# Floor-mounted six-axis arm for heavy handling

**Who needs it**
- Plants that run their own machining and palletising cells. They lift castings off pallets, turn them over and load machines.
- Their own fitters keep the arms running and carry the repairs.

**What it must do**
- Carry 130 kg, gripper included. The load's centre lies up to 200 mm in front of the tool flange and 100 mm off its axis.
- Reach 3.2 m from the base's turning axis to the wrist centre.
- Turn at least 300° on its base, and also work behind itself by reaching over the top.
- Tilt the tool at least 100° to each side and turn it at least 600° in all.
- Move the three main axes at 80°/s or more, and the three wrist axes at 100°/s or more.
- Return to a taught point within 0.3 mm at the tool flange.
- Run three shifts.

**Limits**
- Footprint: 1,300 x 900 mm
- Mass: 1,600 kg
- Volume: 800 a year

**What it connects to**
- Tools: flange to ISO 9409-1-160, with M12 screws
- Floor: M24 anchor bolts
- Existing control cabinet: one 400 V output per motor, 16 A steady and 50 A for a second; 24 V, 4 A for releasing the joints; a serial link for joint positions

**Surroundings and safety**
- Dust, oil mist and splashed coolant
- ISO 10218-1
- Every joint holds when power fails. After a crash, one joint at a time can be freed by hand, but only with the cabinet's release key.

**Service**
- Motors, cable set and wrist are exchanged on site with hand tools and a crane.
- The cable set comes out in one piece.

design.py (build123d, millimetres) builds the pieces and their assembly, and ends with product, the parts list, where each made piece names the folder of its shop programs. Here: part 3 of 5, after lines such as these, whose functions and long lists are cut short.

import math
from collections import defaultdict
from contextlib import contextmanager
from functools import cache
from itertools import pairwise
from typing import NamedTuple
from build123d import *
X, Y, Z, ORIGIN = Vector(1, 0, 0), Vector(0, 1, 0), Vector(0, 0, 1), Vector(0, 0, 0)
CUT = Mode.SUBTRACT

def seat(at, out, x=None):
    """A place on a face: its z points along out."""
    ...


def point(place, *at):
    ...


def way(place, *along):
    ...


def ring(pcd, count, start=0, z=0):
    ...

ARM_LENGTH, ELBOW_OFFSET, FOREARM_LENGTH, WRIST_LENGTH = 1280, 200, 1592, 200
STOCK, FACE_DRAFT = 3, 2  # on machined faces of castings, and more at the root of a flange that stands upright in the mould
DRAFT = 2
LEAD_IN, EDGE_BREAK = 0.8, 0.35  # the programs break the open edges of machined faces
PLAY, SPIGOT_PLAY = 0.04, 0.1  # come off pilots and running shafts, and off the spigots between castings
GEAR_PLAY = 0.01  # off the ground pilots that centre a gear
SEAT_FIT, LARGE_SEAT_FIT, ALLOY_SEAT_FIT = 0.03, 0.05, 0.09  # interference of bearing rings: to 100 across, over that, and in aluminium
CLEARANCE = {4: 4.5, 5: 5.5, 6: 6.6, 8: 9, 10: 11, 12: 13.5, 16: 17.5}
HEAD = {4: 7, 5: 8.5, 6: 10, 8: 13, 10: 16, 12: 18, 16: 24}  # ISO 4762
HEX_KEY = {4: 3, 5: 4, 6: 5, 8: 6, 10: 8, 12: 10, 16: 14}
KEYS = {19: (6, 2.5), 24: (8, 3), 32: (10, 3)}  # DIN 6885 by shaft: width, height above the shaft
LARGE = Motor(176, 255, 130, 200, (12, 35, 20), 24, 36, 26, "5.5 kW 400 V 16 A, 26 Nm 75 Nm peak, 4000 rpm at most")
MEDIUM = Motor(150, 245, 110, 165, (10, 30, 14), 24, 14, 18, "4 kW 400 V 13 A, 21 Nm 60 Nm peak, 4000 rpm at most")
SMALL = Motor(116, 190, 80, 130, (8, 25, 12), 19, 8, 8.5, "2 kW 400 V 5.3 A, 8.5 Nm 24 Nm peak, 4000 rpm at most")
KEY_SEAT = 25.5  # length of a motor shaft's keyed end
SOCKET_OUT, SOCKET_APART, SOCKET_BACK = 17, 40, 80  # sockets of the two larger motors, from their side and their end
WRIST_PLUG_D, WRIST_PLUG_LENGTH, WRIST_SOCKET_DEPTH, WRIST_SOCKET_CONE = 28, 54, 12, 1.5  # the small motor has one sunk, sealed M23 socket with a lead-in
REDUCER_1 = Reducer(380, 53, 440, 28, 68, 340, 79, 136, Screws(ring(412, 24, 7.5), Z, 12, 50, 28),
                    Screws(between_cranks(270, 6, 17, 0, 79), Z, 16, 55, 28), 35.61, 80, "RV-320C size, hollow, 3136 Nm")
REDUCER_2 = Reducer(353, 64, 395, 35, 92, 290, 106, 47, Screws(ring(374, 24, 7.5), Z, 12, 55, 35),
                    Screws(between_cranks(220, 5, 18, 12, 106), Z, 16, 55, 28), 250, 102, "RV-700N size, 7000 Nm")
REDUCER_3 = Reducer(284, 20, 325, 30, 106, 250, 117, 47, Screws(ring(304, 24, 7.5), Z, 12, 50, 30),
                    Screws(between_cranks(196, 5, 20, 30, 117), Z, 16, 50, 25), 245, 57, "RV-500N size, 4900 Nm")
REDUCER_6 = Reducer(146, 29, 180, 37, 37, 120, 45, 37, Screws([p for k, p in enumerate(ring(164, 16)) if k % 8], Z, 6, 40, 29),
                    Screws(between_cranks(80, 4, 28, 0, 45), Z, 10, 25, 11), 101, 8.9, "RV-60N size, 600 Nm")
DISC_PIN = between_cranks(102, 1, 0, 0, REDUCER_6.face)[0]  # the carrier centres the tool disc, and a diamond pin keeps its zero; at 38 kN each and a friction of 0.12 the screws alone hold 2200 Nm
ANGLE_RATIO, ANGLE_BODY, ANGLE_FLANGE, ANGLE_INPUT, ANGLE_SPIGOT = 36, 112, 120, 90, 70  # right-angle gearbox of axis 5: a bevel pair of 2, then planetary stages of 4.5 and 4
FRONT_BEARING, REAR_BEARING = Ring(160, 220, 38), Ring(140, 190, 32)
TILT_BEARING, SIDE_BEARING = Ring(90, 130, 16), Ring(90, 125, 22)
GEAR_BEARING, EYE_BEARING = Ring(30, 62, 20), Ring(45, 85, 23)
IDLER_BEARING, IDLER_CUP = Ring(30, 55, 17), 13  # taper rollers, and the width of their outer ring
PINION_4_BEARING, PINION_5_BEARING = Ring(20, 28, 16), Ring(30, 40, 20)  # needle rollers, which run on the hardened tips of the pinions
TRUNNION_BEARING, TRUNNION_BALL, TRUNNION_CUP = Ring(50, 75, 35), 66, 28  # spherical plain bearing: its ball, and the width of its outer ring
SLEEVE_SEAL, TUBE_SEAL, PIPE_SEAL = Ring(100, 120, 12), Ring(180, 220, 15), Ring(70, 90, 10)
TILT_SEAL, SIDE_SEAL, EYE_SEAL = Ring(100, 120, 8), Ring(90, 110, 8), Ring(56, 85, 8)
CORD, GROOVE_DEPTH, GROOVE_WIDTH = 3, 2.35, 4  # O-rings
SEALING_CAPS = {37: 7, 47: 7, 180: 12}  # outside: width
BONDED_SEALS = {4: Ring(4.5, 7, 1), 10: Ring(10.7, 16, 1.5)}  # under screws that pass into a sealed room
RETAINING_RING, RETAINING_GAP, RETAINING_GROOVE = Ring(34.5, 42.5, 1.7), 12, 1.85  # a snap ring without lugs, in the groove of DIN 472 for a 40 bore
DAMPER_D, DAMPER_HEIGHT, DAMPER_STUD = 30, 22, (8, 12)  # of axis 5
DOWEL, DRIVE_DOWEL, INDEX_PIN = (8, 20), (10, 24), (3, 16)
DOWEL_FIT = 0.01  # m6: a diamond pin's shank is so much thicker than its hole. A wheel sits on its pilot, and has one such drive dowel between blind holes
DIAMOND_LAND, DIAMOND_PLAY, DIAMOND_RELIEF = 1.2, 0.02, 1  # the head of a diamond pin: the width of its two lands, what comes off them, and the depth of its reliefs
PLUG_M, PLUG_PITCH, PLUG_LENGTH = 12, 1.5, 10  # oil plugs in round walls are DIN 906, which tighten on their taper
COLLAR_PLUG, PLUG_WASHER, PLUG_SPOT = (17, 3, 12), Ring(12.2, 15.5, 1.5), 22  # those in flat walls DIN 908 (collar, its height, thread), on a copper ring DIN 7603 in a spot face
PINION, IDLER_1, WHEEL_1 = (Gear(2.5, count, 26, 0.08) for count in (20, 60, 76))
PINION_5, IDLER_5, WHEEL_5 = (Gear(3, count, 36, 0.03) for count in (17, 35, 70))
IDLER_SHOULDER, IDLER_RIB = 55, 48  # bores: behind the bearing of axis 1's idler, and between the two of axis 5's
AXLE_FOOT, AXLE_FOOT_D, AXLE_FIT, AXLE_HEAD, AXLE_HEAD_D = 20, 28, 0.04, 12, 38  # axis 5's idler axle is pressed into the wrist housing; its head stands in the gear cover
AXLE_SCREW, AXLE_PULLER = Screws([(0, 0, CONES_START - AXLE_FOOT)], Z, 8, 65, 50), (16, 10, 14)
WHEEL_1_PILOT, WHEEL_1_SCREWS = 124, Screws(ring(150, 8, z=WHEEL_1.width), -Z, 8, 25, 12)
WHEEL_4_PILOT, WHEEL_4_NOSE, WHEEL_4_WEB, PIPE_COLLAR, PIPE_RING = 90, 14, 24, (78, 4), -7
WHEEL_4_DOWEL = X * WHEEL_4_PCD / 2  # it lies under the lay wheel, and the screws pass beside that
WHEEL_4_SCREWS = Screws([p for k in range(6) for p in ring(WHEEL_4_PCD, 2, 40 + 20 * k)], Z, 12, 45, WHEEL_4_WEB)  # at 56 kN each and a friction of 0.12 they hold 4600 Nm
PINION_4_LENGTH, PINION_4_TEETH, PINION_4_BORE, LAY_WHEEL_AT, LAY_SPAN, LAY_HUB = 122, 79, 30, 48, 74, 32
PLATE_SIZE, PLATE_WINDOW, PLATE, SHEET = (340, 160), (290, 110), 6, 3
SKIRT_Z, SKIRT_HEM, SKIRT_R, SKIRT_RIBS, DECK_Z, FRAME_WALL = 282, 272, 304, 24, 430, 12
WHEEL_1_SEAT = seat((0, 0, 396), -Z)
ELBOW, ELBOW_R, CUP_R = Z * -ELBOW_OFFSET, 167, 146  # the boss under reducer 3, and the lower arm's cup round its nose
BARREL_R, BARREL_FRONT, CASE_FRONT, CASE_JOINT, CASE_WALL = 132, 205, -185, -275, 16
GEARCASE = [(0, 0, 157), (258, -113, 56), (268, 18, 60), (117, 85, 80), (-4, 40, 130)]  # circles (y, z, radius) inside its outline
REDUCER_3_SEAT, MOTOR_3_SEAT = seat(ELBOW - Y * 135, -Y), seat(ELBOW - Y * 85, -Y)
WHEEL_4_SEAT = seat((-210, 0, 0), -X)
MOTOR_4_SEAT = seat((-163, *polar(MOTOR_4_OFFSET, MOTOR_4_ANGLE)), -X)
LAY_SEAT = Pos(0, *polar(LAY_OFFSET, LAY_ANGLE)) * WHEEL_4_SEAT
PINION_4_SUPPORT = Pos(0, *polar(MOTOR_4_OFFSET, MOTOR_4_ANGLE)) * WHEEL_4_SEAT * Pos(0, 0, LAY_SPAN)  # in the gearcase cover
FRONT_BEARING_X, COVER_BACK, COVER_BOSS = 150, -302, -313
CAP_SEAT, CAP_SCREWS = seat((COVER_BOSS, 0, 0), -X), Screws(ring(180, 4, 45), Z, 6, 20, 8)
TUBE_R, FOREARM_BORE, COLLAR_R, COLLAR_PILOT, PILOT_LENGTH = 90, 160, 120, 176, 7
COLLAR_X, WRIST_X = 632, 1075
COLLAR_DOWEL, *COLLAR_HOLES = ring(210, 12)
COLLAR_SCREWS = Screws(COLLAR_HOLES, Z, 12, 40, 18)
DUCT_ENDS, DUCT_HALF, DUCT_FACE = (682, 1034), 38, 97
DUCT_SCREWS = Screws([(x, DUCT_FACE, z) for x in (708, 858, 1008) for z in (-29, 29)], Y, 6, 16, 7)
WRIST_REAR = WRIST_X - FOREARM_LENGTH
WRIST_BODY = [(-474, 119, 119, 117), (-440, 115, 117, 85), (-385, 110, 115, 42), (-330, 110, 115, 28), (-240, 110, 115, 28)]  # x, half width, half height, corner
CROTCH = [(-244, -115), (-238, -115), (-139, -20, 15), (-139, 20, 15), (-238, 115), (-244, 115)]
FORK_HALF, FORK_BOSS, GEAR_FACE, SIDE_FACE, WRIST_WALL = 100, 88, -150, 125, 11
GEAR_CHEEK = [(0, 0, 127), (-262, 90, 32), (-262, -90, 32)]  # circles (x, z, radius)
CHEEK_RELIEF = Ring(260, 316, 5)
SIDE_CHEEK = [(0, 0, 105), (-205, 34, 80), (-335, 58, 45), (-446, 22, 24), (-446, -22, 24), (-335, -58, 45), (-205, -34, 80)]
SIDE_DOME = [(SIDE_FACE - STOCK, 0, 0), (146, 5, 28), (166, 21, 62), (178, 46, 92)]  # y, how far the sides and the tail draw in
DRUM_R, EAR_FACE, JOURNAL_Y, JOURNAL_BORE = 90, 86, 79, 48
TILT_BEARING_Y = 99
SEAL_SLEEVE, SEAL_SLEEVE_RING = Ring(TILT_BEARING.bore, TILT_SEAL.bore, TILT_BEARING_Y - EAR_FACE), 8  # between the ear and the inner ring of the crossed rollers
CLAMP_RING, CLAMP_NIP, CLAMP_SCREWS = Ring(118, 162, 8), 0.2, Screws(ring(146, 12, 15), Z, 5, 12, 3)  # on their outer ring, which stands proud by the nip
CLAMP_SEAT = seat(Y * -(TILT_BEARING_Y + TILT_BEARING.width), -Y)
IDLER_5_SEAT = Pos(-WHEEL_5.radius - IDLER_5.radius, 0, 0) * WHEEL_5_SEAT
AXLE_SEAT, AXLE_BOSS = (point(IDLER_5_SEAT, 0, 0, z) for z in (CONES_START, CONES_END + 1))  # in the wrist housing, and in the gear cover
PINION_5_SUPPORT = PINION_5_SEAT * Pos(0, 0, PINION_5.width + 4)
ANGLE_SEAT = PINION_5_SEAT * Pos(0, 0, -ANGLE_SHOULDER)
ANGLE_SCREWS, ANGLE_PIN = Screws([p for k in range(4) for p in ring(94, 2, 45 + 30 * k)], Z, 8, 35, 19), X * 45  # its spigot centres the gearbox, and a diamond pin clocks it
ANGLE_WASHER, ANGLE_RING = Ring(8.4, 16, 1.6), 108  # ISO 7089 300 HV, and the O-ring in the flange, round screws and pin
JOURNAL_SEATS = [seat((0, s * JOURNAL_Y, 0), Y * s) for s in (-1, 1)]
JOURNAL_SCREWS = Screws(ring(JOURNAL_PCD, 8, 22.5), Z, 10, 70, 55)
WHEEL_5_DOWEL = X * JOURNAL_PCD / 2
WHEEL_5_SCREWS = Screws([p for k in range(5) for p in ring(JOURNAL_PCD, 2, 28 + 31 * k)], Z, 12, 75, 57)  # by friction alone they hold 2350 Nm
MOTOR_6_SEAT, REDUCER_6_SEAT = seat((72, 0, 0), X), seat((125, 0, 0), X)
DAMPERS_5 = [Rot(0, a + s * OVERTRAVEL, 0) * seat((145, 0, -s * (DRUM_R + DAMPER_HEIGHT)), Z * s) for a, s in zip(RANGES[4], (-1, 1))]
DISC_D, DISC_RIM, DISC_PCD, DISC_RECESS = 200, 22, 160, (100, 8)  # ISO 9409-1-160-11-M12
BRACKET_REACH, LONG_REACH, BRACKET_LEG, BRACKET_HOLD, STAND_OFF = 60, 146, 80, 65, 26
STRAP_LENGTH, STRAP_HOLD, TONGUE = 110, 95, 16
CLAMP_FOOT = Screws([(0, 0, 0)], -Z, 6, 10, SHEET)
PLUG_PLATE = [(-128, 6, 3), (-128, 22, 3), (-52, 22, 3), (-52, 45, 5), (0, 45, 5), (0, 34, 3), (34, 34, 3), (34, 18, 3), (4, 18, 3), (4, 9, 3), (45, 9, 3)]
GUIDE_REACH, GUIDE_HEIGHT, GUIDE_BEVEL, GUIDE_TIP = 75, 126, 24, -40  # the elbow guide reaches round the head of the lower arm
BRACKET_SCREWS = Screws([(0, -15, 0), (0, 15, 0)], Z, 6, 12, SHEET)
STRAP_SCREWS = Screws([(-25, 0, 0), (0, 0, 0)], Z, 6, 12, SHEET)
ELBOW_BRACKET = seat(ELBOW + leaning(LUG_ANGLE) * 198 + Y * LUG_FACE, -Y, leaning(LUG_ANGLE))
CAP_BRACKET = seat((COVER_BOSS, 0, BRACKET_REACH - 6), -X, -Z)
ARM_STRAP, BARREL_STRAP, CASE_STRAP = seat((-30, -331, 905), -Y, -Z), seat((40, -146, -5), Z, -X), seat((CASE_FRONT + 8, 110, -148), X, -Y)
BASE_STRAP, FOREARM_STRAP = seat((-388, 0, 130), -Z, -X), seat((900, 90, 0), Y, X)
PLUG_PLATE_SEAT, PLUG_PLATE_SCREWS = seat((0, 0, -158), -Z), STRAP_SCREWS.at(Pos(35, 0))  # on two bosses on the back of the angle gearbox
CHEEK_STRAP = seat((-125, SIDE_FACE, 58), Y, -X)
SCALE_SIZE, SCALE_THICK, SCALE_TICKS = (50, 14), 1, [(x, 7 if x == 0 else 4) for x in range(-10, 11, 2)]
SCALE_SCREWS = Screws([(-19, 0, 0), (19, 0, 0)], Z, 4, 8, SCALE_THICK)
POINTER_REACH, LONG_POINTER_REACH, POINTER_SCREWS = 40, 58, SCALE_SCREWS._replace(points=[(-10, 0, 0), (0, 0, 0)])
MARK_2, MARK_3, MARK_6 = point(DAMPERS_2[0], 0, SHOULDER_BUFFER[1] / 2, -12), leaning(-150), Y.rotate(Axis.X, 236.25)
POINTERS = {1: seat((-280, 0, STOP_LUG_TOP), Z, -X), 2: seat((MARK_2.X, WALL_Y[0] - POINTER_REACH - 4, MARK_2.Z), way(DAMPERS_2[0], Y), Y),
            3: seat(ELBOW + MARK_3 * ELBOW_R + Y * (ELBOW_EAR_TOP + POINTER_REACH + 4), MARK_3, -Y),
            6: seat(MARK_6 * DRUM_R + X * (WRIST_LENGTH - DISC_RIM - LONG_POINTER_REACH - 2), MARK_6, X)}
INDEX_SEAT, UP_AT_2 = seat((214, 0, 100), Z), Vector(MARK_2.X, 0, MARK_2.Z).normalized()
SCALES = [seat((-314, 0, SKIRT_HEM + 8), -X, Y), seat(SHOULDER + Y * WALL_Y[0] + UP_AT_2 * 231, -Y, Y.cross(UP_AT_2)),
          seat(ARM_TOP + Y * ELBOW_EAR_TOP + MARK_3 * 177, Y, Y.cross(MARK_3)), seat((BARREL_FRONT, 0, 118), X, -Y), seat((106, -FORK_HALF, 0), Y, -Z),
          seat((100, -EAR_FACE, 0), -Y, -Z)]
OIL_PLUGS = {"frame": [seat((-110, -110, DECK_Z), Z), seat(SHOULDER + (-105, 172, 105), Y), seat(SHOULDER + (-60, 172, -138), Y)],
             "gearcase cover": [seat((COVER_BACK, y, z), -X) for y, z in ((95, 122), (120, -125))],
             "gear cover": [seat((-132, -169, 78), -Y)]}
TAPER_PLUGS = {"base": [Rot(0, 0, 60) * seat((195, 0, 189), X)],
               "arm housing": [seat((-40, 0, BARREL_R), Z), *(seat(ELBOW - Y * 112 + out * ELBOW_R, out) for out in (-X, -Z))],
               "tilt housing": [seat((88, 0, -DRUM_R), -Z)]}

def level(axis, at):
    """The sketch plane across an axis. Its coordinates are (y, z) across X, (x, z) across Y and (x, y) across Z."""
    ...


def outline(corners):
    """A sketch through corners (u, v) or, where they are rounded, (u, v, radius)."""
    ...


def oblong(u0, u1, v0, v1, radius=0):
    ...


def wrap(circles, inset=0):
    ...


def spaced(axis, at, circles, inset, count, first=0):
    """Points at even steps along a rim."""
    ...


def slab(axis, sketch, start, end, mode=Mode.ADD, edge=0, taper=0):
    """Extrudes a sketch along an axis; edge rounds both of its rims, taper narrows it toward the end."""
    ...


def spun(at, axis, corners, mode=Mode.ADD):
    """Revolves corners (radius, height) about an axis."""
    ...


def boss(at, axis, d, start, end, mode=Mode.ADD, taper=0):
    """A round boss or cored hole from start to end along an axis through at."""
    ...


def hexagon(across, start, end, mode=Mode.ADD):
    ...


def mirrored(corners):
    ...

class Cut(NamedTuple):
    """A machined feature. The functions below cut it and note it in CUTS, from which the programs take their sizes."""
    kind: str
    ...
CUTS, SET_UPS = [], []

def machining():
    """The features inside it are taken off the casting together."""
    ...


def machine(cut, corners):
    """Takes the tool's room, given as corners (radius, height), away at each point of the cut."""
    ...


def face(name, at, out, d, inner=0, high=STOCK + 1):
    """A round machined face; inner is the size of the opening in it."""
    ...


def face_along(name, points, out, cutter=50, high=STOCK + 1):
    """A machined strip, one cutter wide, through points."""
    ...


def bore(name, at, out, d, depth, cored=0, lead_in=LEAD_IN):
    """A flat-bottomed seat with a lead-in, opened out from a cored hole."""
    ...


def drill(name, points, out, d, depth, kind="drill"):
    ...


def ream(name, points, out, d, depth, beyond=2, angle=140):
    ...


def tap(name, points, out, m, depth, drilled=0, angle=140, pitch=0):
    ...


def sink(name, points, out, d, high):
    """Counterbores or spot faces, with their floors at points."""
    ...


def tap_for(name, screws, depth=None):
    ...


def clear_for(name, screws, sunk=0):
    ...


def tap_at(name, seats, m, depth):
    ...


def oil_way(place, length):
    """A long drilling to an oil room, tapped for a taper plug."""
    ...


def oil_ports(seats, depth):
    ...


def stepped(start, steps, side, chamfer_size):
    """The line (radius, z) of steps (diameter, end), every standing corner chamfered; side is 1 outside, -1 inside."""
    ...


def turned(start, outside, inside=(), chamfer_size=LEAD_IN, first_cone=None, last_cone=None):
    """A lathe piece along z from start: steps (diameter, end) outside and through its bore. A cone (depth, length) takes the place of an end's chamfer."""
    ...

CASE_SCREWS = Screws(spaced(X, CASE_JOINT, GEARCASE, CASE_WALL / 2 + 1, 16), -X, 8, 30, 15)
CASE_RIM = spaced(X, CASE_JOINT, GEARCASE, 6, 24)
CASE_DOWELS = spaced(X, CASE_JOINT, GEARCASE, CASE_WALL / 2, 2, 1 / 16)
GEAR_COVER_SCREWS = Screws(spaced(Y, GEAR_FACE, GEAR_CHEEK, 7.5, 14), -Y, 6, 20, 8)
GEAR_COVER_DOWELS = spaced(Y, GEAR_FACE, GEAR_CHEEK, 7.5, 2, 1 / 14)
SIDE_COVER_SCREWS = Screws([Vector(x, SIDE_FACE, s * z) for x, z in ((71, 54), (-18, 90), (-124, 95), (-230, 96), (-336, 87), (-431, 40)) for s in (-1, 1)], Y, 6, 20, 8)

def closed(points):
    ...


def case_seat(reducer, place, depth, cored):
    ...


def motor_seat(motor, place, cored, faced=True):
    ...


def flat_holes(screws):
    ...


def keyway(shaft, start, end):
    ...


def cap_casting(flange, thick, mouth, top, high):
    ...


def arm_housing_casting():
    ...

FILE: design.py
def barrel_room():
    rear, front = REAR_BEARING.outside / 2 - 8, FRONT_BEARING.outside / 2 - 8
    with BuildPart() as room:
        spun(ORIGIN, X, [(0, -220), (rear, -220), (rear, -165), (119, -150, 10), (119, 122, 10), (front, 136), (front, 215), (0, 215)])
        boss(ELBOW, Y, MEDIUM.corners + 33, -150, 150, CUT)
        boss(ELBOW, Y, 2 * ELBOW_R, -150, -99, CUT)
    return room.part


def make_arm_housing():
    with BuildPart() as part:
        add(arm_housing_casting())
        with machining():
            face("nose", (BARREL_FRONT, 0, 0), X, 260, 180)
            bore("front bearing", (BARREL_FRONT, 0, 0), X, FRONT_BEARING.outside - LARGE_SEAT_FIT, BARREL_FRONT - FRONT_BEARING_X, FRONT_BEARING.outside - 16)
            motor_seat(MEDIUM, MOTOR_4_SEAT, 60)
            face_along("cover face", closed(CASE_RIM), -X)
            face("bearing boss", WHEEL_4_SEAT.position, -X, 232, 152)
            face("lay shaft boss", LAY_SEAT.position, -X, 90)
            bore("rear bearing", WHEEL_4_SEAT.position, -X, REAR_BEARING.outside - LARGE_SEAT_FIT, REAR_BEARING.width, REAR_BEARING.outside - 16)
            bore("lay shaft bearing", LAY_SEAT.position, -X, GEAR_BEARING.outside + PLAY / 2, GEAR_BEARING.width, GEAR_BEARING.outside - 10)  # H7: only the turning ring is pressed
            sink("inner ring relief", [point(LAY_SEAT, 0, 0, -GEAR_BEARING.width - 1.5)], -X, 50, 2)
            tap_for("cover screws", CASE_SCREWS)
            ream("cover dowels", CASE_DOWELS, -X, DOWEL[0], DOWEL[1] / 2)
            case_seat(REDUCER_3, REDUCER_3_SEAT, REDUCER_3.back + 1, REDUCER_3.pilot - 2 * STOCK)
            motor_seat(MEDIUM, MOTOR_3_SEAT, 70)
            tap("equipment holes", [(x, y, 142) for x in (-150, 50) for y in (-38, 38)], Z, 12, 16)
            for place in (BARREL_STRAP, CASE_STRAP):
                tap_for("strap screws", STRAP_SCREWS.at(place))
            tap_for("bracket screws", BRACKET_SCREWS.at(ELBOW_BRACKET))
            tap_for("scale screws", SCALE_SCREWS.at(SCALES[3]))
            tap_for("pointer screws", POINTER_SCREWS.at(POINTERS[3]))
            for plug in TAPER_PLUGS["arm housing"]:
                oil_way(plug, 36)
    return part.part


def gearcase_cover_room():
    inner = LAY_SEAT.position.X - LAY_SPAN + STOCK
    with BuildPart() as room:
        loft([level(X, CASE_JOINT + 5) * wrap(GEARCASE, CASE_WALL), level(X, COVER_BACK + 8) * wrap(GEARCASE, CASE_WALL + 2)], ruled=True)
        boss(ORIGIN, X, 162, COVER_BACK + 9, COVER_BOSS + 7, taper=10)
        boss(ORIGIN, X, 106, COVER_BOSS, inner, CUT, 3)
        for at in BRACKET_SCREWS.at(CAP_BRACKET).points:
            boss(at, X, 20, 0, 17, CUT, 5)
        boss((0, LAY_SEAT.position.Y, LAY_SEAT.position.Z), X, 88, COVER_BACK, inner, CUT, 5)
        boss(PINION_4_SUPPORT.position, X, 46, -18, STOCK, CUT, 5)
        for place in OIL_PLUGS["gearcase cover"]:
            boss(place.position, X, 28, 0, 14, CUT, 5)
        for at in CASE_SCREWS.points:  # 6 of metal round each counterbore
            spun(at, -X, [(0, -6), (9, -6), (9.5, 6), (14, 10), (15, 24), (0, 24)], CUT)
    return room.part


@cache
def gearcase_cover_casting():
    with BuildPart() as part:
        loft([level(X, x) * wrap(GEARCASE, inset) for x, inset in ((CASE_JOINT + STOCK, 0), (-292, 0.5), (COVER_BACK, 9))], ruled=True)
        boss(ORIGIN, X, 210, COVER_BACK + 2, COVER_BOSS - STOCK, taper=12)
        boss((0, LAY_SEAT.position.Y, LAY_SEAT.position.Z), X, 94, COVER_BACK + 2, COVER_BOSS + 1, taper=20)
        boss(PINION_4_SUPPORT.position, -X, 48, 16, 30, taper=20)
        add(gearcase_cover_room(), mode=CUT)
        boss(ORIGIN, X, 78, CASE_JOINT, COVER_BOSS - 10, CUT, DRAFT)
    return part.part


def make_gearcase_cover():
    """Doweled to the arm housing, and laid in flange sealant."""
    lay = point(LAY_SEAT, 0, 0, LAY_SPAN)
    with BuildPart() as part:
        add(gearcase_cover_casting())
        with machining():
            face_along("joint face", closed(CASE_RIM), X)
            face("bearing boss", lay, X, 92)
            face("seal boss", (lay.X, 0, 0), X, 110)
            bore("lay shaft bearing", lay, X, GEAR_BEARING.outside + PLAY, GEAR_BEARING.width + 0.5)  # G7: this ring floats
            sink("inner ring relief", [lay - X * (GEAR_BEARING.width + 1.5)], X, 50, 2)
            bore("pipe seal", (lay.X, 0, 0), X, PIPE_SEAL.outside, PIPE_SEAL.width + 2, 74)
            face("pinion boss", PINION_4_SUPPORT.position, X, 48)
            bore("pinion bearing", PINION_4_SUPPORT.position, X, PINION_4_BEARING.outside - SEAT_FIT, PINION_4_BEARING.width)
            sink("room for the pinion's screw", [point(PINION_4_SUPPORT, 0, 0, PINION_4_BEARING.width + 8)], X, 22, 9)
            ream("dowels", CASE_DOWELS, X, DOWEL[0], DOWEL[1] / 2 + 1)
            face("cap face", CAP_SEAT.position, -X, 212, 60)
            clear_for("cover screws", CASE_SCREWS, 13)
            tap_for("cap screws", CAP_SCREWS.at(CAP_SEAT))
            tap_for("bracket screws", BRACKET_SCREWS.at(CAP_BRACKET))
            oil_ports(OIL_PLUGS["gearcase cover"], 17)
    return part.part


@cache
def cable_cap_casting():
    return cap_casting(100, CAP_SCREWS.grip, 76, 64, 58)


def make_cable_cap():
    with BuildPart() as part:
        add(cable_cap_casting())
        face("joint face", ORIGIN, -Z, 216, 136)
        face_along("cable notch", [(-3, 62, 46), (-3, 104, 46), (3, 104, 46), (3, 62, 46)], -Z, 20, 47)
        clear_for("cap screws", CAP_SCREWS, 4)
    return part.part


def collar_screws(x):
    return COLLAR_SCREWS.at(seat((x, 0, 0), -X))


def collar_dowel(x):
    return [point(seat((x, 0, 0), -X), COLLAR_DOWEL)]


def turn_down(name, start, steps, clear, side=1):
    """Turns a casting along x to steps (diameter, end); clear is a diameter beyond the metal, and side is -1 in a bore."""
    line = stepped(start, steps, side, LEAD_IN)
    line = [(steps[0][0] / 2, start), *line[2:-2], (steps[-1][0] / 2, steps[-1][1])]
    CUTS.append(Cut("turn" if side > 0 else "turn inside", name, [ORIGIN], X, clear, 0, line))
    spun(ORIGIN, X, [*line, (clear / 2, line[-1][1]), (clear / 2, start)], CUT)


def collar_pilot(x):
    """The face, spigot, screw seat and dowel hole at the front end of a forearm tube."""
    turn_down("front flange", x, [(COLLAR_PILOT - SPIGOT_PLAY, x + PILOT_LENGTH), (140, x + PILOT_LENGTH + 2 * STOCK)], 2 * COLLAR_R + 10)
    width, root, reach = STOCK + FACE_DRAFT + 1, TUBE_R + 3, COLLAR_R + 1
    machine(Cut("groove", "screw seat", [X * (x - COLLAR_SCREWS.grip - width)], X, 2 * root, width, 2 * COLLAR_R), [(root, 0), (reach, 0), (reach, width), (root, width)])
    ream("collar dowel", collar_dowel(x), X, DOWEL[0], DOWEL[1] / 2, 0.1, 118)


@cache
def tube_shaft_casting():
    rear, end, back = WHEEL_4_SEAT.position.X - STOCK, COLLAR_X + PILOT_LENGTH + STOCK, COLLAR_X - COLLAR_SCREWS.grip
    neck = WHEEL_4_PILOT / 2 - STOCK
    with BuildPart() as part:
        spun(ORIGIN, X, [(neck, rear), (76, rear), (76, 125), (83, 140), (83, 182), (93, 186), (93, 204), (100, 206), (100, 222, 3), (TUBE_R + 3, 225), (TUBE_R, 260),
                         (TUBE_R, back - STOCK - FACE_DRAFT, 4), (COLLAR_R, back - STOCK, 2), (COLLAR_R, COLLAR_X + STOCK), (91, COLLAR_X + STOCK + 1), (91, end),
                         (79, end), (79, 240, 20), (61, 170, 20), (61, -160, 10), (neck, -172)])
        slab(Z, [(290, 82), (320, 93), (540, 94), (back + 6, 116), (back + 8, 82)], -30, 30, edge=2)  # ridge and nose of the cable duct
    return part.part


def make_tube_shaft():
    rear = WHEEL_4_SEAT.position.X
    shoulder = FRONT_BEARING_X + FRONT_BEARING.width
    with BuildPart() as part:
        add(tube_shaft_casting())
        with machining():
            turn_down("bearing seats", rear - 2 * STOCK, [(60, rear), (REAR_BEARING.bore + LARGE_SEAT_FIT, rear + 40), (146, FRONT_BEARING_X - 6),
                                                          (FRONT_BEARING.bore + LARGE_SEAT_FIT, shoulder), (TUBE_SEAL.bore, BARREL_FRONT + 4)], 210)
            turn_down("wheel pilot", rear - 1, [(WHEEL_4_PILOT + 2, rear), (WHEEL_4_PILOT, rear + WHEEL_4_NOSE + 2)], 60, -1)
            collar_pilot(COLLAR_X)
            tap_for("wheel screws", WHEEL_4_SCREWS.at(WHEEL_4_SEAT))
            ream("wheel dowel", [point(WHEEL_4_SEAT, WHEEL_4_DOWEL)], -X, DRIVE_DOWEL[0], DRIVE_DOWEL[1] / 2, 0.1, 118)
            ream("index pin", [INDEX_SEAT.position], Z, INDEX_PIN[0], INDEX_PIN[1] / 2, 0.1, 118)
            clear_for("collar screws", collar_screws(COLLAR_X))
    return part.part


@cache
def arm_extension_casting():
    rear, end, back = COLLAR_X - STOCK, WRIST_X + PILOT_LENGTH + STOCK, WRIST_X - COLLAR_SCREWS.grip
    with BuildPart() as part:
        spun(ORIGIN, X, [(0, rear), (COLLAR_R, rear), (COLLAR_R, 672, 4), (TUBE_R - 1, 675, 5), (TUBE_R - 1, back - STOCK - FACE_DRAFT, 4), (COLLAR_R, back - STOCK, 2),
                         (COLLAR_R, WRIST_X + STOCK), (91, WRIST_X + STOCK + 1), (91, end), (0, end)])
        slab(Y, oblong(*DUCT_ENDS, -DUCT_HALF, DUCT_HALF, 12), 60, DUCT_FACE + STOCK)
        slab(X, oblong(70, 113, -DUCT_HALF + 1, DUCT_HALF - 1, 7), 660, DUCT_ENDS[0] - 6)  # the duct runs on into the collar, and flares out to it on both sides
        for side in (-1, 1):
            spun((0, 60, side * (DUCT_HALF - 2)), X, [(0, 665), (36, 665), (34, 700, 60), (12, 760), (0, 760)])
        boss(ORIGIN, X, FOREARM_BORE, rear - 5, end + 5, CUT)
        slab(Y, oblong(700, 1016, -20, 20, 10), FOREARM_STRAP.position.Y, 110, CUT)
        for ends in ((705, 860), (915, 1012)):  # windows to the harness and its clamp
            slab(Y, oblong(*ends, -19, 19, 10), 60, 100, CUT)
    return part.part


def make_arm_extension():
    with BuildPart() as part:
        add(arm_extension_casting())
        with machining():
            turn_down("rear flange", COLLAR_X - 2 * STOCK, [(2 * COLLAR_R + 10, COLLAR_X), (COLLAR_PILOT, COLLAR_X + PILOT_LENGTH + 1)], 150, -1)
            collar_pilot(WRIST_X)
            tap_for("collar screws", collar_screws(COLLAR_X))
            ream("collar dowel", collar_dowel(COLLAR_X), -X, DOWEL[0], DOWEL[1] / 2 + 1, 0.1, 118)
            clear_for("wrist screws", collar_screws(WRIST_X))
            face_along("cover face", closed([(x, DUCT_FACE, z) for x, z in ((698, -22), (1016, -22), (1016, 22), (698, 22))]), Y, 40)
            tap_for("cover screws", DUCT_SCREWS)
            tap_for("strap screws", STRAP_SCREWS.at(FOREARM_STRAP), 13)
    return part.part


@cache
def forearm_cover_casting():
    rear, front = DUCT_ENDS[0] + 2, DUCT_ENDS[1] - 4
    with BuildPart() as part:
        slab(Y, oblong(rear, front, -DUCT_HALF, DUCT_HALF, 14), DUCT_FACE - STOCK, 114, taper=3)
        fillet(part.edges().group_by(Axis.Y)[-1], 7)
        slab(Y, oblong(rear + 14, front - 14, -20, 20, 8), DUCT_FACE - 5, 109, CUT, taper=4)
    return part.part


def make_forearm_cover():
    with BuildPart() as part:
        add(forearm_cover_casting())
        face_along("joint face", [(x, DUCT_FACE, 0) for x in DUCT_ENDS], -Y, 80)
        clear_for("cover screws", DUCT_SCREWS, 11)
    return part.part


# ================================================================ wrist
def wrist_body(wall=0):
    return [level(X, x) * oblong(wall - y, y - wall, wall - z, z - wall, r - wall) for x, y, z, r in WRIST_BODY]


def wrist_room():
    """Holds motor 5 and its gearbox, and opens under the side cover"""
    with BuildPart() as room:
        loft(wrist_body(WRIST_WALL))
        slab(Y, [(-260, -100), (-239, -100), (-148, -14, 8), (-148, 14, 8), (-239, 100), (-260, 100)], -96, 96)
        slab(Y, [(-148, -14, 8), (-148, 14, 8), (-212, 78, 20), (-345, 74, 30), (-446, 24, 12), (-446, -24, 12), (-345, -74, 30), (-212, -78, 20)], 50, 140)
        boss(ORIGIN, X, FOREARM_BORE, WRIST_REAR - 10, -450)
        boss(ANGLE_SEAT.position, Y, ANGLE_FLANGE + 4, -30, STOCK, CUT)
        boss(AXLE_SEAT, Y, 28, 0, AXLE_FOOT + 28, CUT, DRAFT)
        for damper in DAMPERS_5:
            boss(damper.position, way(damper, Z), 20, -23, 0, CUT)
    return room.part


def cheek_relief(side):
    """The shallow hollow that sets the round end of the gear cheek off from its root, above or below the crotch."""
    with BuildSketch() as sketch:
        Circle(CHEEK_RELIEF.outside / 2)
        Circle(CHEEK_RELIEF.bore / 2, mode=CUT)
        add(oblong(-200, 0, *sorted((side * 52, side * 200))), mode=Mode.INTERSECT)
    return sketch.sketch


@cache
def wrist_housing_casting():
    with BuildPart() as part:
        loft(wrist_body())
        spun(ORIGIN, X, [(0, WRIST_REAR - STOCK), (COLLAR_R + 1, WRIST_REAR - STOCK), (COLLAR_R + 1, -470, 4), (108, -462), (0, -462)])
        slab(Y, CROTCH, -FORK_HALF - 2, FORK_HALF + 2)
        slab(Y, wrap(GEAR_CHEEK), GEAR_FACE - STOCK - 6, -FORK_HALF, edge=6)
        slab(Y, wrap(SIDE_CHEEK), FORK_HALF, SIDE_FACE + STOCK + 6)
        slab(Y, wrap(SIDE_CHEEK) & oblong(-480, -245, -130, 130), 60, FORK_HALF + 8)
        slab(Y, [(-292, -110), (-272, -124, 8), (-239, -120, 4), (-239, 120, 4), (-272, 124, 8), (-292, 110)], -112, 114, edge=3)
        slab(Y, oblong(-600, 200, -200, 200), GEAR_FACE - STOCK, SIDE_FACE + STOCK, Mode.INTERSECT)
        for side in (-1, 1):
            spun(ORIGIN, Y * side, [(0, FORK_BOSS), (70, FORK_BOSS, 2), (72, 94), (84, 94, 2), (87, FORK_HALF + 2), (0, FORK_HALF + 2)])
            slab(Y, [(-236, side * 108), (-204, side * 108, 3), (-200, side * 76), (-220, side * 90)], -44, 44)
            slab(Y, cheek_relief(side), -FORK_HALF - CHEEK_RELIEF.width, 1 - FORK_HALF, CUT)
        for damper in DAMPERS_5:
            with BuildSketch(Plane(damper)):
                RectangleRounded(34, 80, 5)
            extrude(amount=-16)
        add(wrist_room(), mode=CUT)
        slab(Y, wrap(GEAR_CHEEK, 15), GEAR_FACE - 10, -116, CUT)
        slab(Y, [(-84, -62, 10), (-84, 62, 10), (-76, 86, 8), (-215, 88, 20), (-215, -88, 20), (-76, -86, 8)], SIDE_FACE + 10, FORK_HALF + WRIST_WALL + 2, CUT)
        strap = CHEEK_STRAP.position
        slab(Y, oblong(strap.X - 12, strap.X + 46, strap.Z - 10, strap.Z + 10, 4), FORK_HALF + 5, SIDE_FACE + STOCK - 1, taper=DRAFT)
        boss(CLAMP_SEAT.position, -Y, CLAMP_RING.outside, -5, STOCK)
        boss(AXLE_SEAT, Y, 48, 10, -STOCK, taper=8)
        boss(ORIGIN, Y, 100, -140, 140, CUT)
        boss(ANGLE_SEAT.position, Y, ANGLE_SPIGOT - 2 * STOCK, -40, 10, CUT)
    return part.part


def make_wrist_housing():
    with BuildPart() as part:
        add(wrist_housing_casting())
        with machining():
            face("rear flange", (WRIST_REAR, 0, 0), -X, 2 * COLLAR_R + 8, 150)
            bore("forearm pilot", (WRIST_REAR, 0, 0), -X, COLLAR_PILOT, PILOT_LENGTH + 1, FOREARM_BORE)
            tap_for("wrist screws", collar_screws(WRIST_REAR))
            ream("collar dowel", collar_dowel(WRIST_REAR), -X, DOWEL[0], DOWEL[1] / 2 + 1, 0.1, 118)
            face_along("gear cover face", closed(spaced(Y, GEAR_FACE, GEAR_CHEEK, 6, 20)), -Y)
            face_along("side cover face", closed(spaced(Y, SIDE_FACE, SIDE_CHEEK, 22, 16)), Y, 80)
            face_along("side cover face", [(-170, SIDE_FACE, -25), (0, SIDE_FACE, -25), (0, SIDE_FACE, 25), (-170, SIDE_FACE, 25)], Y, 80)
            clamp = CLAMP_SEAT * Pos(0, 0, -CLAMP_NIP)
            face("bearing boss", clamp.position, -Y, CLAMP_RING.outside + 4, 70)
            tap_for("clamp ring screws", CLAMP_SCREWS.at(clamp))
            bore("tilt bearing", clamp.position, -Y, TILT_BEARING.outside - LARGE_SEAT_FIT, TILT_BEARING.width - CLAMP_NIP, 100)
            bore("side bearing", Y * SIDE_FACE, Y, SIDE_BEARING.outside - ALLOY_SEAT_FIT, SIDE_FACE - TILT_BEARING_Y, 100)
            for side, seal in ((-Y, TILT_SEAL), (Y, SIDE_SEAL)):
                bore("seal", side * TILT_BEARING_Y, side, seal.outside, seal.width + 1, 100)
            bore("way for the seal sleeve", Y * (TILT_SEAL.width + 1 - TILT_BEARING_Y), -Y, SEAL_SLEEVE.outside + 3, 3, 100, 0)
            face("gearbox face", ANGLE_SEAT.position, Y, ANGLE_FLANGE + 6)
            bore("gearbox spigot", ANGLE_SEAT.position, Y, ANGLE_SPIGOT, 25, ANGLE_SPIGOT - 2 * STOCK)
            ream("gearbox pin", [point(ANGLE_SEAT, ANGLE_PIN)], Y, DOWEL[0], DOWEL[1] / 2 + 1, 0.1, 118)
            sink("gearbox washers", ANGLE_SCREWS.at(ANGLE_SEAT).heads, -Y, ANGLE_WASHER.outside + 2, 7)
            clear_for("gearbox screws", ANGLE_SCREWS.at(ANGLE_SEAT))
            sink("idler boss", [AXLE_SEAT], -Y, 50, STOCK + 1)
            bore("idler axle", AXLE_SEAT, -Y, AXLE_FOOT_D, AXLE_FOOT)
            tap_for("axle screw", AXLE_SCREW.at(IDLER_5_SEAT))
            ream("gear cover dowels", GEAR_COVER_DOWELS, -Y, DOWEL[0], DOWEL[1] / 2, 0.1, 118)
            tap_for("gear cover screws", GEAR_COVER_SCREWS)
            tap_for("side cover screws", SIDE_COVER_SCREWS)
            tap_for("strap screws", STRAP_SCREWS.at(CHEEK_STRAP))
            tap_at("damper", DAMPERS_5, DAMPER_STUD[0], DAMPER_STUD[1] + 3)
            tap_for("scale screws", SCALE_SCREWS.at(SCALES[4]))
    return part.part


def gear_cover_room():
    with BuildPart() as room:
        loft([level(Y, y) * wrap(GEAR_CHEEK, inset) for y, inset in ((GEAR_FACE + 5, 15), (-162, 16), (PINION_5_SUPPORT.position.Y, 21))], ruled=True)
        for at in GEAR_COVER_SCREWS.points:  # 6 of metal round each counterbore, and 4.5 where the wheel's room is milled
            boss(at, Y, 24, -16, 6, CUT, DRAFT)
    return room.part


@cache
def gear_cover_casting():
    with BuildPart() as part:
        loft([level(Y, y) * wrap(GEAR_CHEEK, inset) for y, inset in ((GEAR_FACE + STOCK, 0), (-159, 1), (-169, 18))], ruled=True)
        add(gear_cover_room(), mode=CUT)
        boss(PINION_5_SUPPORT.position, -Y, 66, 2, PINION_5_BEARING.width + 5, taper=15)
        boss(AXLE_BOSS, Y, 56, -5, STOCK, taper=5)
        boss(AXLE_BOSS, -Y, 62, 5, AXLE_HEAD + 5, taper=15)
        boss(OIL_PLUGS["gear cover"][0].position, Y, 32, 3, 14, taper=8)
    return part.part

def make_gear_cover():
    """Shuts the oil room of axis 5 and carries the tips of the idler axle and the pinion; doweled, and laid in flange sealant."""
    with BuildPart() as part:
        add(gear_cover_casting())
        face_along("joint face", closed(spaced(Y, GEAR_FACE, GEAR_CHEEK, 6, 20)), Y)
        face("axle boss", AXLE_BOSS, Y, 60)
        bore("idler axle", AXLE_BOSS, Y, AXLE_HEAD_D, AXLE_HEAD)
        bore("pinion bearing", PINION_5_SUPPORT.position, Y, PINION_5_BEARING.outside - SEAT_FIT, PINION_5_BEARING.width)
        bore("room for the wheel", Y * GEAR_FACE, Y, WHEEL_5.tip + 3, 11.5, WHEEL_5.tip - 4, 0)
        ream("dowels", GEAR_COVER_DOWELS, Y, DOWEL[0], 16)
        sink("cover screws", GEAR_COVER_SCREWS.heads, -Y, HEAD[GEAR_COVER_SCREWS.m] + 1, 11)
        clear_for("cover screws", GEAR_COVER_SCREWS)
        oil_ports(OIL_PLUGS["gear cover"], 17)
    return part.part


def dome_section(y, inset, tail):
    """The side cover's outline at y: the nose shrinks about the axis, and the tail draws forward and narrows."""
    nose, *others = SIDE_CHEEK
    narrow, reach = 1 - inset / nose[2], SIDE_CHEEK[3][0]
    return level(Y, y) * wrap([(x + tail * (x / reach) ** 3, z * narrow, r * narrow) for x, z, r in (nose, *others)])


def side_cover_room():
    with BuildPart() as room:
        loft([dome_section(y - 2 - inset / 14, inset + 7, tail + 8) for y, inset, tail in SIDE_DOME])
        for at in SIDE_COVER_SCREWS.points:
            boss(at, Y, 24, 60, -10, CUT, DRAFT)
    return room.part


@cache
def side_cover_casting():
    with BuildPart() as part:
        loft([dome_section(*row) for row in SIDE_DOME])
        add(side_cover_room(), mode=CUT)
    return part.part


def make_side_cover():
    with BuildPart() as part:
        add(side_cover_casting())
        face_along("joint face", closed(spaced(Y, SIDE_FACE, SIDE_CHEEK, 8, 20)), -Y, 63)
        clear_for("cover screws", SIDE_COVER_SCREWS, 34)
    return part.part


@cache
def tilt_housing_casting():
    motor, joint = MOTOR_6_SEAT.position.X - STOCK, REDUCER_6_SEAT.position.X + STOCK
    with BuildPart() as part:
        spun(ORIGIN, X, [(0, motor), (DRUM_R, motor, 8), (DRUM_R, joint), (0, joint)])
        for side in (-1, 1):
            slab(Y, wrap([(0, 0, 66), (104, -22, 12), (104, 22, 12)]), side * (SMALL.side / 2 + 3), side * (EAR_FACE + STOCK), edge=6)
        slab(Y, oblong(-100, 150, -100, 100), -EAR_FACE - STOCK, EAR_FACE + STOCK, Mode.INTERSECT)
        pilot = REDUCER_6.pilot / 2 - STOCK
        spun(ORIGIN, X, [(0, 60), (25, 60), (25, 94), (pilot, 94), (pilot, 135), (0, 135)], CUT)
        boss(ORIGIN, Y, JOURNAL_BORE, 50, 100, CUT)
    return part.part


def make_tilt_housing():
    x = MOTOR_6_SEAT.position.X
    with BuildPart() as part:
        add(tilt_housing_casting())
        with machining():
            case_seat(REDUCER_6, REDUCER_6_SEAT, REDUCER_6.back + 1, REDUCER_6.pilot - 2 * STOCK)
            face_along("motor face", [(x, y, z * s) for y, s in ((-35, 1), (0, -1), (35, 1)) for z in (-90, 90)], -X)
            motor_seat(SMALL, MOTOR_6_SEAT, 50, faced=False)
            for place, screws in zip(JOURNAL_SEATS, (WHEEL_5_SCREWS, JOURNAL_SCREWS)):
                out = way(place, Z)
                face_along("ear face", [out * EAR_FACE + (28 + u * s, 0, z) for z, s in ((-45, 1), (0, -1), (45, 1)) for u in (-95, 95)], out, high=6)
                bore("journal pilot", out * EAR_FACE, out, TILT_BEARING.bore, EAR_FACE - JOURNAL_Y)
                tap_for("journal screws", screws.at(place), 22)
            ream("dowel", [point(JOURNAL_SEATS[0], WHEEL_5_DOWEL)], -Y, DRIVE_DOWEL[0], DRIVE_DOWEL[1] / 2 + 0.5, 1)
            tap_for("pointer screws", POINTER_SCREWS.at(POINTERS[6]))
            tap_for("scale screws", SCALE_SCREWS.at(SCALES[5]))
            oil_way(TAPER_PLUGS["tilt housing"][0], DRUM_R - 22)
    return part.part


def make_tool_disc():
    """Drawn on the seat of reducer 6."""
    end = WRIST_LENGTH - REDUCER_6_SEAT.position.X
    (recess, deep), screws = DISC_RECESS, REDUCER_6.carrier_screws
    with BuildPart() as part:
        turned(REDUCER_6.face - 5, [(150, end - DISC_RIM), (DISC_D, end)], [(REDUCER_6.carrier, REDUCER_6.face), (50, end - deep), (recess, end)])
        sink("carrier screws", screws.heads, Z, HEAD[screws.m] + 1, 12)
        clear_for("carrier screws", screws)
        ream("pin", [DISC_PIN], -Z, DOWEL[0], DOWEL[1] / 2 + 1, 0.1, 118)
        dowel, *holes = ring(DISC_PCD, 12, 90, end)
        tap("tool screws", holes, Z, 12, 26)
        ream("tool dowel", [dowel], Z, 12, 13)
        drill("zero mark", [way(REDUCER_6_SEAT.inverse(), MARK_6) * (DRUM_R + 4) + Z * (end - DISC_RIM)], -Z, 2, 1)
    return part.part


# ================================================================ cable brackets and scales
def clamp_seats(piece):
    """Where clamps stand on a bracket or strap; the harness runs along their x."""
    if piece == "Cable strap":
        return [seat((STRAP_HOLD, 0, SHEET), Z)]
    on_leg = seat(({"Hub bracket": LONG_REACH, "Elbow guide": GUIDE_REACH}.get(piece, BRACKET_REACH) - STAND_OFF, 0, BRACKET_HOLD), X, Z)
    return [on_leg, seat((GUIDE_TIP + 15, 0, GUIDE_HEIGHT), Z)] if piece == "Elbow guide" else [on_leg]


def clamp_holes(piece):
    for place in clamp_seats(piece):
        boss(place.position, way(place, Z), CLEARANCE[CLAMP_FOOT.m], -SHEET, 0, CUT)


def bracket(piece, reach):
    """Bent sheet: a foot with two screws, and a tongue whose clamp holds the harness, reach from the screws."""
    leg = reach - STAND_OFF
    with BuildPart() as part:
        slab(Y, [(10, 0), (leg, 0, 2 * SHEET), (leg, BRACKET_LEG), (leg - SHEET, BRACKET_LEG), (leg - SHEET, SHEET, SHEET), (10, SHEET)], -TONGUE / 2, TONGUE / 2)
        extrude(bracket_blank(leg - 2 * SHEET, leg), SHEET)
        clamp_holes(piece)
    return part.part


def bracket_blank(length, leg, holes=()):
    half = [(-10, -24, 5), (10, -24, 5), (leg - 14, -TONGUE / 2, 5), (length, -TONGUE / 2)]
    with BuildSketch() as sketch:
        add(outline(half + mirrored(half)[::-1]))
        flat_holes(BRACKET_SCREWS._replace(points=[*BRACKET_SCREWS.points, *((x, 0, 0) for x in holes)]))
    return sketch.sketch


def make_cable_bracket():
    return bracket("Cable bracket", BRACKET_REACH)


def make_hub_bracket():
    return bracket("Hub bracket", LONG_REACH)


def make_elbow_guide():
    """A bracket whose tongue is bent back in two steps, so that the harness lies flat on the lower arm."""
    def side(inset):
        leg, top, radius = GUIDE_REACH - STAND_OFF - inset, GUIDE_HEIGHT - inset, 2 * SHEET - inset
        bevel = GUIDE_BEVEL - inset * (1 - math.tan(math.pi / 8))
        return [(10, inset), (leg, inset, radius), (leg, top - bevel, radius), (leg - bevel, top, radius), (GUIDE_TIP, top)]

    with BuildPart() as part:
        slab(Y, side(0) + side(SHEET)[::-1], -TONGUE / 2, TONGUE / 2)
        extrude(bracket_blank(GUIDE_REACH - STAND_OFF - 2 * SHEET, GUIDE_REACH - STAND_OFF), SHEET)
        clamp_holes("Elbow guide")
    return part.part


def cable_strap_blank():
    with BuildSketch() as sketch:
        add(oblong(-35, STRAP_LENGTH, -TONGUE / 2, TONGUE / 2, 4))
        flat_holes(STRAP_SCREWS)
        flat_holes(CLAMP_FOOT.at(Pos(STRAP_HOLD, 0)))
    return sketch.sketch


def make_cable_strap():
    with BuildPart() as part:
        extrude(cable_strap_blank(), SHEET)
    return part.part


def plug_plate_blank():
    with BuildSketch() as sketch:
        add(outline([*PLUG_PLATE, *mirrored(PLUG_PLATE[3:])[::-1], (PLUG_PLATE[2][0], *PLUG_PLATE[0][1:])][::-1]))
        flat_holes(PLUG_PLATE_SCREWS)
    return sketch.sketch


def make_plug_plate():
    """Carries the two plug pairs at which the wrist parts from the harness, and keeps them off the hot motor; each lead is tied to a tongue."""
    with BuildPart() as part:
        extrude(plug_plate_blank(), SHEET)
    return part.part


def scale_blank():
    with BuildSketch() as sketch:
        RectangleRounded(*SCALE_SIZE, 2)
        flat_holes(SCALE_SCREWS)
    return sketch.sketch


def make_calibration_scale():
    edge = SCALE_SIZE[1] / 2 - 1
    with BuildPart() as part:
        extrude(scale_blank(), SCALE_THICK)
        for x, length in SCALE_TICKS:
            slab(Z, oblong(x - 0.1, x + 0.1, edge - length, edge), SCALE_THICK - 0.3, SCALE_THICK, CUT)
    return part.part


def pointer_blank(reach):
    with BuildSketch() as sketch:
        add(outline([(-16, -6, 2), (reach - 16, -6), (reach, -0.4), (reach, 0.4), (reach - 16, 6), (-16, 6, 2)]))
        flat_holes(POINTER_SCREWS)
    return sketch.sketch


def pointer(reach):
    with BuildPart() as part:
        extrude(pointer_blank(reach), SCALE_THICK)
    return part.part


def make_pointer():
    return pointer(POINTER_REACH)


def make_long_pointer():
    return pointer(LONG_POINTER_REACH)


# ================================================================ bought parts
def make_screw(m, length):
    with BuildPart() as part:
        spun(ORIGIN, Z, [(0, -length), (m / 2 - 0.6, -length), (m / 2, 0.6 - length), (m / 2, 0), (HEAD[m] / 2, 0), (HEAD[m] / 2, 0.9 * m), (HEAD[m] / 2 - 0.09 * m, m), (0, m)])
        hexagon(HEX_KEY[m], 0.45 * m, m, CUT)
    return part.part


def make_set_screw(m, length):
    with BuildPart() as part:
        spun(ORIGIN, Z, [(0, -length), (m / 2 - 0.6, -length), (m / 2, 0.6 - length), (m / 2, 0), (0, 0)])
        hexagon(m / 2, -4, 0, CUT)
    return part.part


def make_oil_plug():
    (collar, high, length), r = COLLAR_PLUG, PLUG_M / 2
    with BuildPart() as part:
        spun(ORIGIN, Z, [(0, -length), (r - 0.6, -length), (r, 0.6 - length), (r, 0), (collar / 2, 0), (collar / 2, high, 0.5), (0, high)])
        hexagon(r, high - 7, high, CUT)
    return part.part


def make_bolt(m, length):
    with BuildPart() as part:
        spun(ORIGIN, Z, [(0, -length), (m / 2 - 0.6, -length), (m / 2, 0.6 - length), (m / 2, 0), (0, 0)])
        hexagon(10, 0, 4)
    return part.part


def make_dowel(d, length):
    with BuildPart() as part:
        spun(ORIGIN, Z, [(0, 0), *stepped(0, [(d, length)], 1, d / 10), (0, length)])
    return part.part


def make_diamond_pin(d, length):
    """Its round shank is pressed in. Its head bears only along y, and so forgives an error in the holes' distance along x."""
    r, land, waist = (d - DIAMOND_PLAY) / 2, DIAMOND_LAND / 2, d / 2 - DIAMOND_RELIEF
    with BuildPart() as part:
        spun(ORIGIN, Z, [(0, 0), *stepped(0, [(d + DOWEL_FIT, length / 2 - 0.5), (2 * waist, length / 2 + 0.5), (2 * r, length)], 1, d / 10), (0, length)])
        for side in (-1, 1):
            slab(Z, [(side * x, y) for x, y in ((land, -r), (waist, 0), (land, r), (d, r), (d, -r))], length / 2 + 0.5, length, CUT)
    return part.part


def make_plain_ring(size, edge=0.5):
    """A washer, a sleeve, or a needle bearing with its rollers."""
    with BuildPart() as part:
        spun(ORIGIN, Z, stepped(0, [(size.outside, size.width)], 1, edge) + stepped(0, [(size.bore, size.width)], -1, edge)[::-1])
    return part.part


def make_retaining_ring():
    with BuildPart() as part:
        add(make_plain_ring(RETAINING_RING, 0))
        slab(Z, oblong(-RETAINING_RING.outside, 0, -RETAINING_GAP / 2, RETAINING_GAP / 2), 0, RETAINING_RING.width, CUT)
    return part.part


def make_trunnion_ball():
    size = TRUNNION_BEARING
    with BuildPart() as part:
        Sphere(TRUNNION_BALL / 2)
        Cylinder(TRUNNION_BALL, size.width, mode=Mode.INTERSECT)
        spun(ORIGIN, Z, [(0, -size.width / 2), *stepped(-size.width / 2, [(size.bore, size.width / 2)], -1, 0.6), (0, size.width / 2)], CUT)
    return part.part


def make_trunnion_cup():
    with BuildPart() as part:
        spun(ORIGIN, Z, [(0, -TRUNNION_CUP / 2), *stepped(-TRUNNION_CUP / 2, [(TRUNNION_BEARING.outside, TRUNNION_CUP / 2)], 1, 1), (0, TRUNNION_CUP / 2)])
        Sphere(TRUNNION_BALL / 2 + 0.05, mode=CUT)
    return part.part


def make_grease_nipple():
    """DIN 71412 A, M6."""
    with BuildPart() as part:
        spun(ORIGIN, Z, [(0, -5.5), (3, -5.5), (3, 3), (2.2, 5.5), (3.25, 7.5, 1), (2, 10), (0, 10)])
        hexagon(7, 0, 3)
    return part.part


def make_key(length):
    with BuildPart() as part:
        with BuildSketch(Plane.XY.offset(-5)):
            SlotOverall(length - PLAY, 10 - PLAY)
        extrude(amount=8)
    return part.part


def make_o_ring(bore_d):
    with BuildPart() as part:
        Torus((bore_d + CORD) / 2, CORD / 2)
    return part.part


def make_sealing_cap(d):
    r, w = d / 2, SEALING_CAPS[d]
    with BuildPart() as part:
        spun(ORIGIN, Z, [(0, 0), (r - 1, 0), (r, -1), (r, 1 - w), (r - 0.5, -w), (r - 2, -w), (r - 2, -2), (0, -2)])
    return part.part


def make_bonded_seal(m):
    size = BONDED_SEALS[m]
    with BuildPart() as part:
        boss(ORIGIN, Z, size.outside, 0, size.width)
        boss(ORIGIN, Z, size.bore, 0, size.width, CUT)
    return part.part


def race(size, gap):
    """The parting line of a bearing's rings; the rollers are drawn with the inner one."""
    r, t, w = size.bore / 2 + gap, (size.outside - size.bore) / 2, size.width
    return [(r + 0.4 * t, w), (r + 0.4 * t, 0.8 * w + gap), (r + 0.75 * t, 0.8 * w + gap), (r + 0.75 * t, 0.2 * w - gap), (r + 0.4 * t, 0.2 * w - gap), (r + 0.4 * t, 0)]


def make_inner_ring(size):
    with BuildPart() as part:
        spun(ORIGIN, Z, stepped(0, [(size.bore, size.width)], -1, 1) + race(size, 0))
    return part.part


def make_outer_ring(size):
    with BuildPart() as part:
        spun(ORIGIN, Z, stepped(0, [(size.outside, size.width)], 1, 1) + race(size, 0.03))
    return part.part


def make_ribless_ring(size):
    """The outer ring of a separable roller bearing: the inner ring slides in with its caged rollers."""
    return make_plain_ring(size._replace(bore=2 * max(r for r, _ in race(size, 0.03))), 1)


def idler_race(gap):
    return [(IDLER_BEARING.outside / 2 - 1.5 + gap, IDLER_CUP), (IDLER_RIB / 2 - 1 + gap, 0)]


def make_idler_cone():
    size = IDLER_BEARING
    with BuildPart() as part:
        spun(ORIGIN, Z, [*stepped(0, [(size.bore, size.width)], -1, 1), (size.bore / 2 + 6, size.width), *idler_race(0)])
    return part.part


def make_idler_cup():
    with BuildPart() as part:
        spun(ORIGIN, Z, stepped(0, [(IDLER_BEARING.outside, IDLER_CUP)], 1, 0.5) + idler_race(0.03))
    return part.part


def make_lip_seal(size):
    lip, rim, w = size.bore / 2, size.outside / 2, size.width
    with BuildPart() as part:
        spun(ORIGIN, Z, [(lip + 1, 0), (rim - 1, 0), (rim, 1), (rim, w), (rim - 2, w), (rim - 2, 2), (lip + 3, 2), (lip + 3, w - 1), (lip, w - 1), (lip, w - 3)])
    return part.part


def with_groove(r, z):
    """The corners of an O-ring groove whose middle lies at z."""
    a, b = z - GROOVE_WIDTH / 2, z + GROOVE_WIDTH / 2
    return [(r, a), (r - GROOVE_DEPTH, a), (r - GROOVE_DEPTH, b), (r, b)]


SPIGOT_RING, PILOT_RING, ROTOR_JOURNAL = 3.5, -8, 30
WRIST_SOCKET = Vector(SMALL.side / 2, 0, -MOTOR_6_SEAT.position.X)  # on axis 5, when the motor is in the tilt housing


def motor_sockets(motor):
    """The mouths of the power and the resolver socket; they face the flange."""
    return [Vector(-motor.side / 2 - SOCKET_OUT, s * SOCKET_APART / 2, SOCKET_BACK - motor.length) for s in (-1, 1)]


def make_stator(motor):
    half, end, spigot, neck = motor.side / 2, -motor.length, (motor.spigot - PLAY) / 2, ROTOR_JOURNAL / 2 + 0.03
    m, _, flange = motor.screw
    edge, room = motor.screws.points[0].X - HEAD[m] / 2 - 1, 0.36 * motor.side
    with BuildPart() as part:
        with BuildSketch():
            Rectangle(motor.side, motor.side)
            Circle(motor.corners / 2 - 1, mode=Mode.INTERSECT)
            flat_holes(motor.screws)
        extrude(amount=-flange)
        corner = [(half, edge - 9, 4), (half - 8, edge, 3), (edge, edge, HEAD[m] / 2), (edge, half - 8, 3), (edge - 9, half, 4)]
        slab(Z, [(*tuple(Vector(x, y).rotate(Axis.Z, a))[:2], r) for a in (0, 90, 180, 270) for x, y, r in corner], -flange, end)
        spun(ORIGIN, Z, [(0, 0), (spigot, 0), *with_groove(spigot, SPIGOT_RING), (spigot, 7), (spigot - 1, 8), (0, 8)])
        if motor is not SMALL:
            slab(X, oblong(-38, 38, end + 6, end + SOCKET_BACK - 14, 8), 6 - half, -half - 2 * SOCKET_OUT, edge=3)
            for at in motor_sockets(motor):
                boss(at, Z, 23, -15, 0)
        else:
            bore("socket", WRIST_SOCKET, X, WRIST_PLUG_D + 0.2, WRIST_SOCKET_DEPTH, lead_in=WRIST_SOCKET_CONE)
        spun(ORIGIN, Z, [(0, 9), (24, 9), (24, 0), (neck, 0), (neck, -30), (0.22 * motor.side + 1, -30), (0.22 * motor.side + 1, end + 82), (neck, end + 82),
                         (neck, end + 66), (room, end + 66), (room, end + 30), (26, end + 30), (26, end + 6), (0, end + 6)], CUT)
    return part.part


def keyed_end(shaft, shoulder):
    """A shaft end with its key and its M8 centre hole."""
    width, high = KEYS[shaft]
    spun(ORIGIN, Z, [(0, shoulder), *stepped(shoulder - 1, [(shaft - PLAY / 2, shoulder + KEY_SEAT)], 1, 1)[1:], (0, shoulder + KEY_SEAT)])
    slab(Z, oblong(0, shaft / 2 + high, (PLAY - width) / 2, (width - PLAY) / 2), shoulder + 2, shoulder + KEY_SEAT - 2)
    boss(ORIGIN, Z, 8, shoulder + 2, shoulder + KEY_SEAT, CUT)


def make_rotor(motor):
    with BuildPart() as part:
        boss(ORIGIN, Z, ROTOR_JOURNAL, 8 - motor.length, motor.shoulder)
        boss(ORIGIN, Z, 0.44 * motor.side, 82.1 - motor.length, -30.1)
        keyed_end(motor.shaft, motor.shoulder)
    return part.part


def motor_insert(motor, outside, start, end):
    with BuildPart() as part:
        spun(Z * -motor.length, Z, [(ROTOR_JOURNAL / 2 + 0.5, start), (outside, start), (outside, end), (ROTOR_JOURNAL / 2 + 0.5, end)])
    return part.part


def make_brake(motor):
    return motor_insert(motor, 0.36 * motor.side, 32, 66)


def make_resolver(motor):
    return motor_insert(motor, 26, 8, 30)


def reducer_race(reducer, gap):
    """The parting line of case and carrier, from the output side inward; the discs and main bearings are drawn with the carrier."""
    neck, waist = (reducer.carrier - PLAY) / 2 + gap, (reducer.carrier + reducer.pilot) / 4 + gap
    back = 10 - reducer.back - gap
    return [(neck, reducer.front), (neck, reducer.front - 12 + gap), (waist, reducer.front - 12 + gap), (waist, back), (reducer.hollow / 2, back)]


def make_reducer_case(reducer):
    pilot, flange, back = (reducer.pilot - PLAY) / 2, reducer.flange / 2, -reducer.back
    nose = [(pilot, reducer.thick), (pilot, reducer.front)] if reducer.front > reducer.thick else []
    with BuildPart() as part:
        spun(ORIGIN, Z, [(reducer.hollow / 2, back), (pilot - 2, back), (pilot, back + 2), *with_groove(pilot, PILOT_RING), (pilot, 0), (flange, 0),
                         (flange, reducer.thick, 1), *nose, *reducer_race(reducer, 0.05)])
        clear_for("case screws", reducer.screws, reducer.thick - reducer.screws.grip)
    return part.part


def make_reducer_carrier(reducer):
    r, screws = (reducer.carrier - PLAY) / 2, reducer.carrier_screws
    with BuildPart() as part:
        spun(ORIGIN, Z, [(reducer.hollow / 2, reducer.face), (r - 1, reducer.face), (r, reducer.face - 1), *reducer_race(reducer, 0)[1:]])
        with Locations(*screws.points):
            Hole(screws.m / 2, 2 * screws.m)
        if reducer is REDUCER_6:
            with Locations(DISC_PIN):
                Hole(DOWEL[0] / 2, DOWEL[1] / 2)
    return part.part


CENTRE_GEAR_FACE = SKIRT_Z - WHEEL_1_SEAT.position.Z + WHEEL_1.width


def make_centre_gear():
    """The hollow input of reducer 1, drawn on the reducer's seat; it runs in the reducer's own bearings."""
    r, pilot, top = REDUCER_1.hollow / 2 - 0.04, (WHEEL_1_PILOT - GEAR_PLAY) / 2, CENTRE_GEAR_FACE
    with BuildPart() as part:
        spun(ORIGIN, Z, [(54, top - 10), (pilot - 1, top - 10), (pilot, top - 9), (pilot, top), (86, top), (86, -REDUCER_1.back - 0.1), (r, -REDUCER_1.back - 0.1), (r, -10), (54, -10)])
        with Locations(*[p + Z * (top - WHEEL_1.width) for p in WHEEL_1_SCREWS.points]):
            Hole(4, 16)
    return part.part


INPUT_GEARS = {2: (LARGE, REDUCER_2, 84), 3: (MEDIUM, REDUCER_3, 64), 6: (SMALL, REDUCER_6, 44)}  # motor, reducer, length


def make_input_gear(axis):
    motor, reducer, length = INPUT_GEARS[axis]
    with BuildPart() as part:
        turned(0, [(reducer.hollow - 2, length)], [(motor.shaft, 28), (CLEARANCE[8], length)])
        keyway(motor.shaft, 0, 26)
    return part.part


BEVEL_APEX, BEVEL_RADII = ANGLE_SEAT.position.Y, (22, 34)  # where the axes of the angle gearbox cross, and the cone of its bevel wheel


def make_gearbox_input():
    """The gearbox's bevel pinion, drawn with the two bearings of its own that carry it; the motor's shaft is keyed in its hub."""
    apex = ANGLE_INPUT - SMALL.shoulder
    cone = [(r / 2, apex - r) for r in BEVEL_RADII[::-1]]
    with BuildPart() as part:
        spun(ORIGIN, Z, [(0, 0), (18, 0), (18, 14), (22, 14), (22, 40), (cone[0][0], 40), *cone, (0, cone[1][1])])
        bore("motor shaft", ORIGIN, -Z, SMALL.shaft, 28)
        keyway(SMALL.shaft, 0, 26)
    return part.part
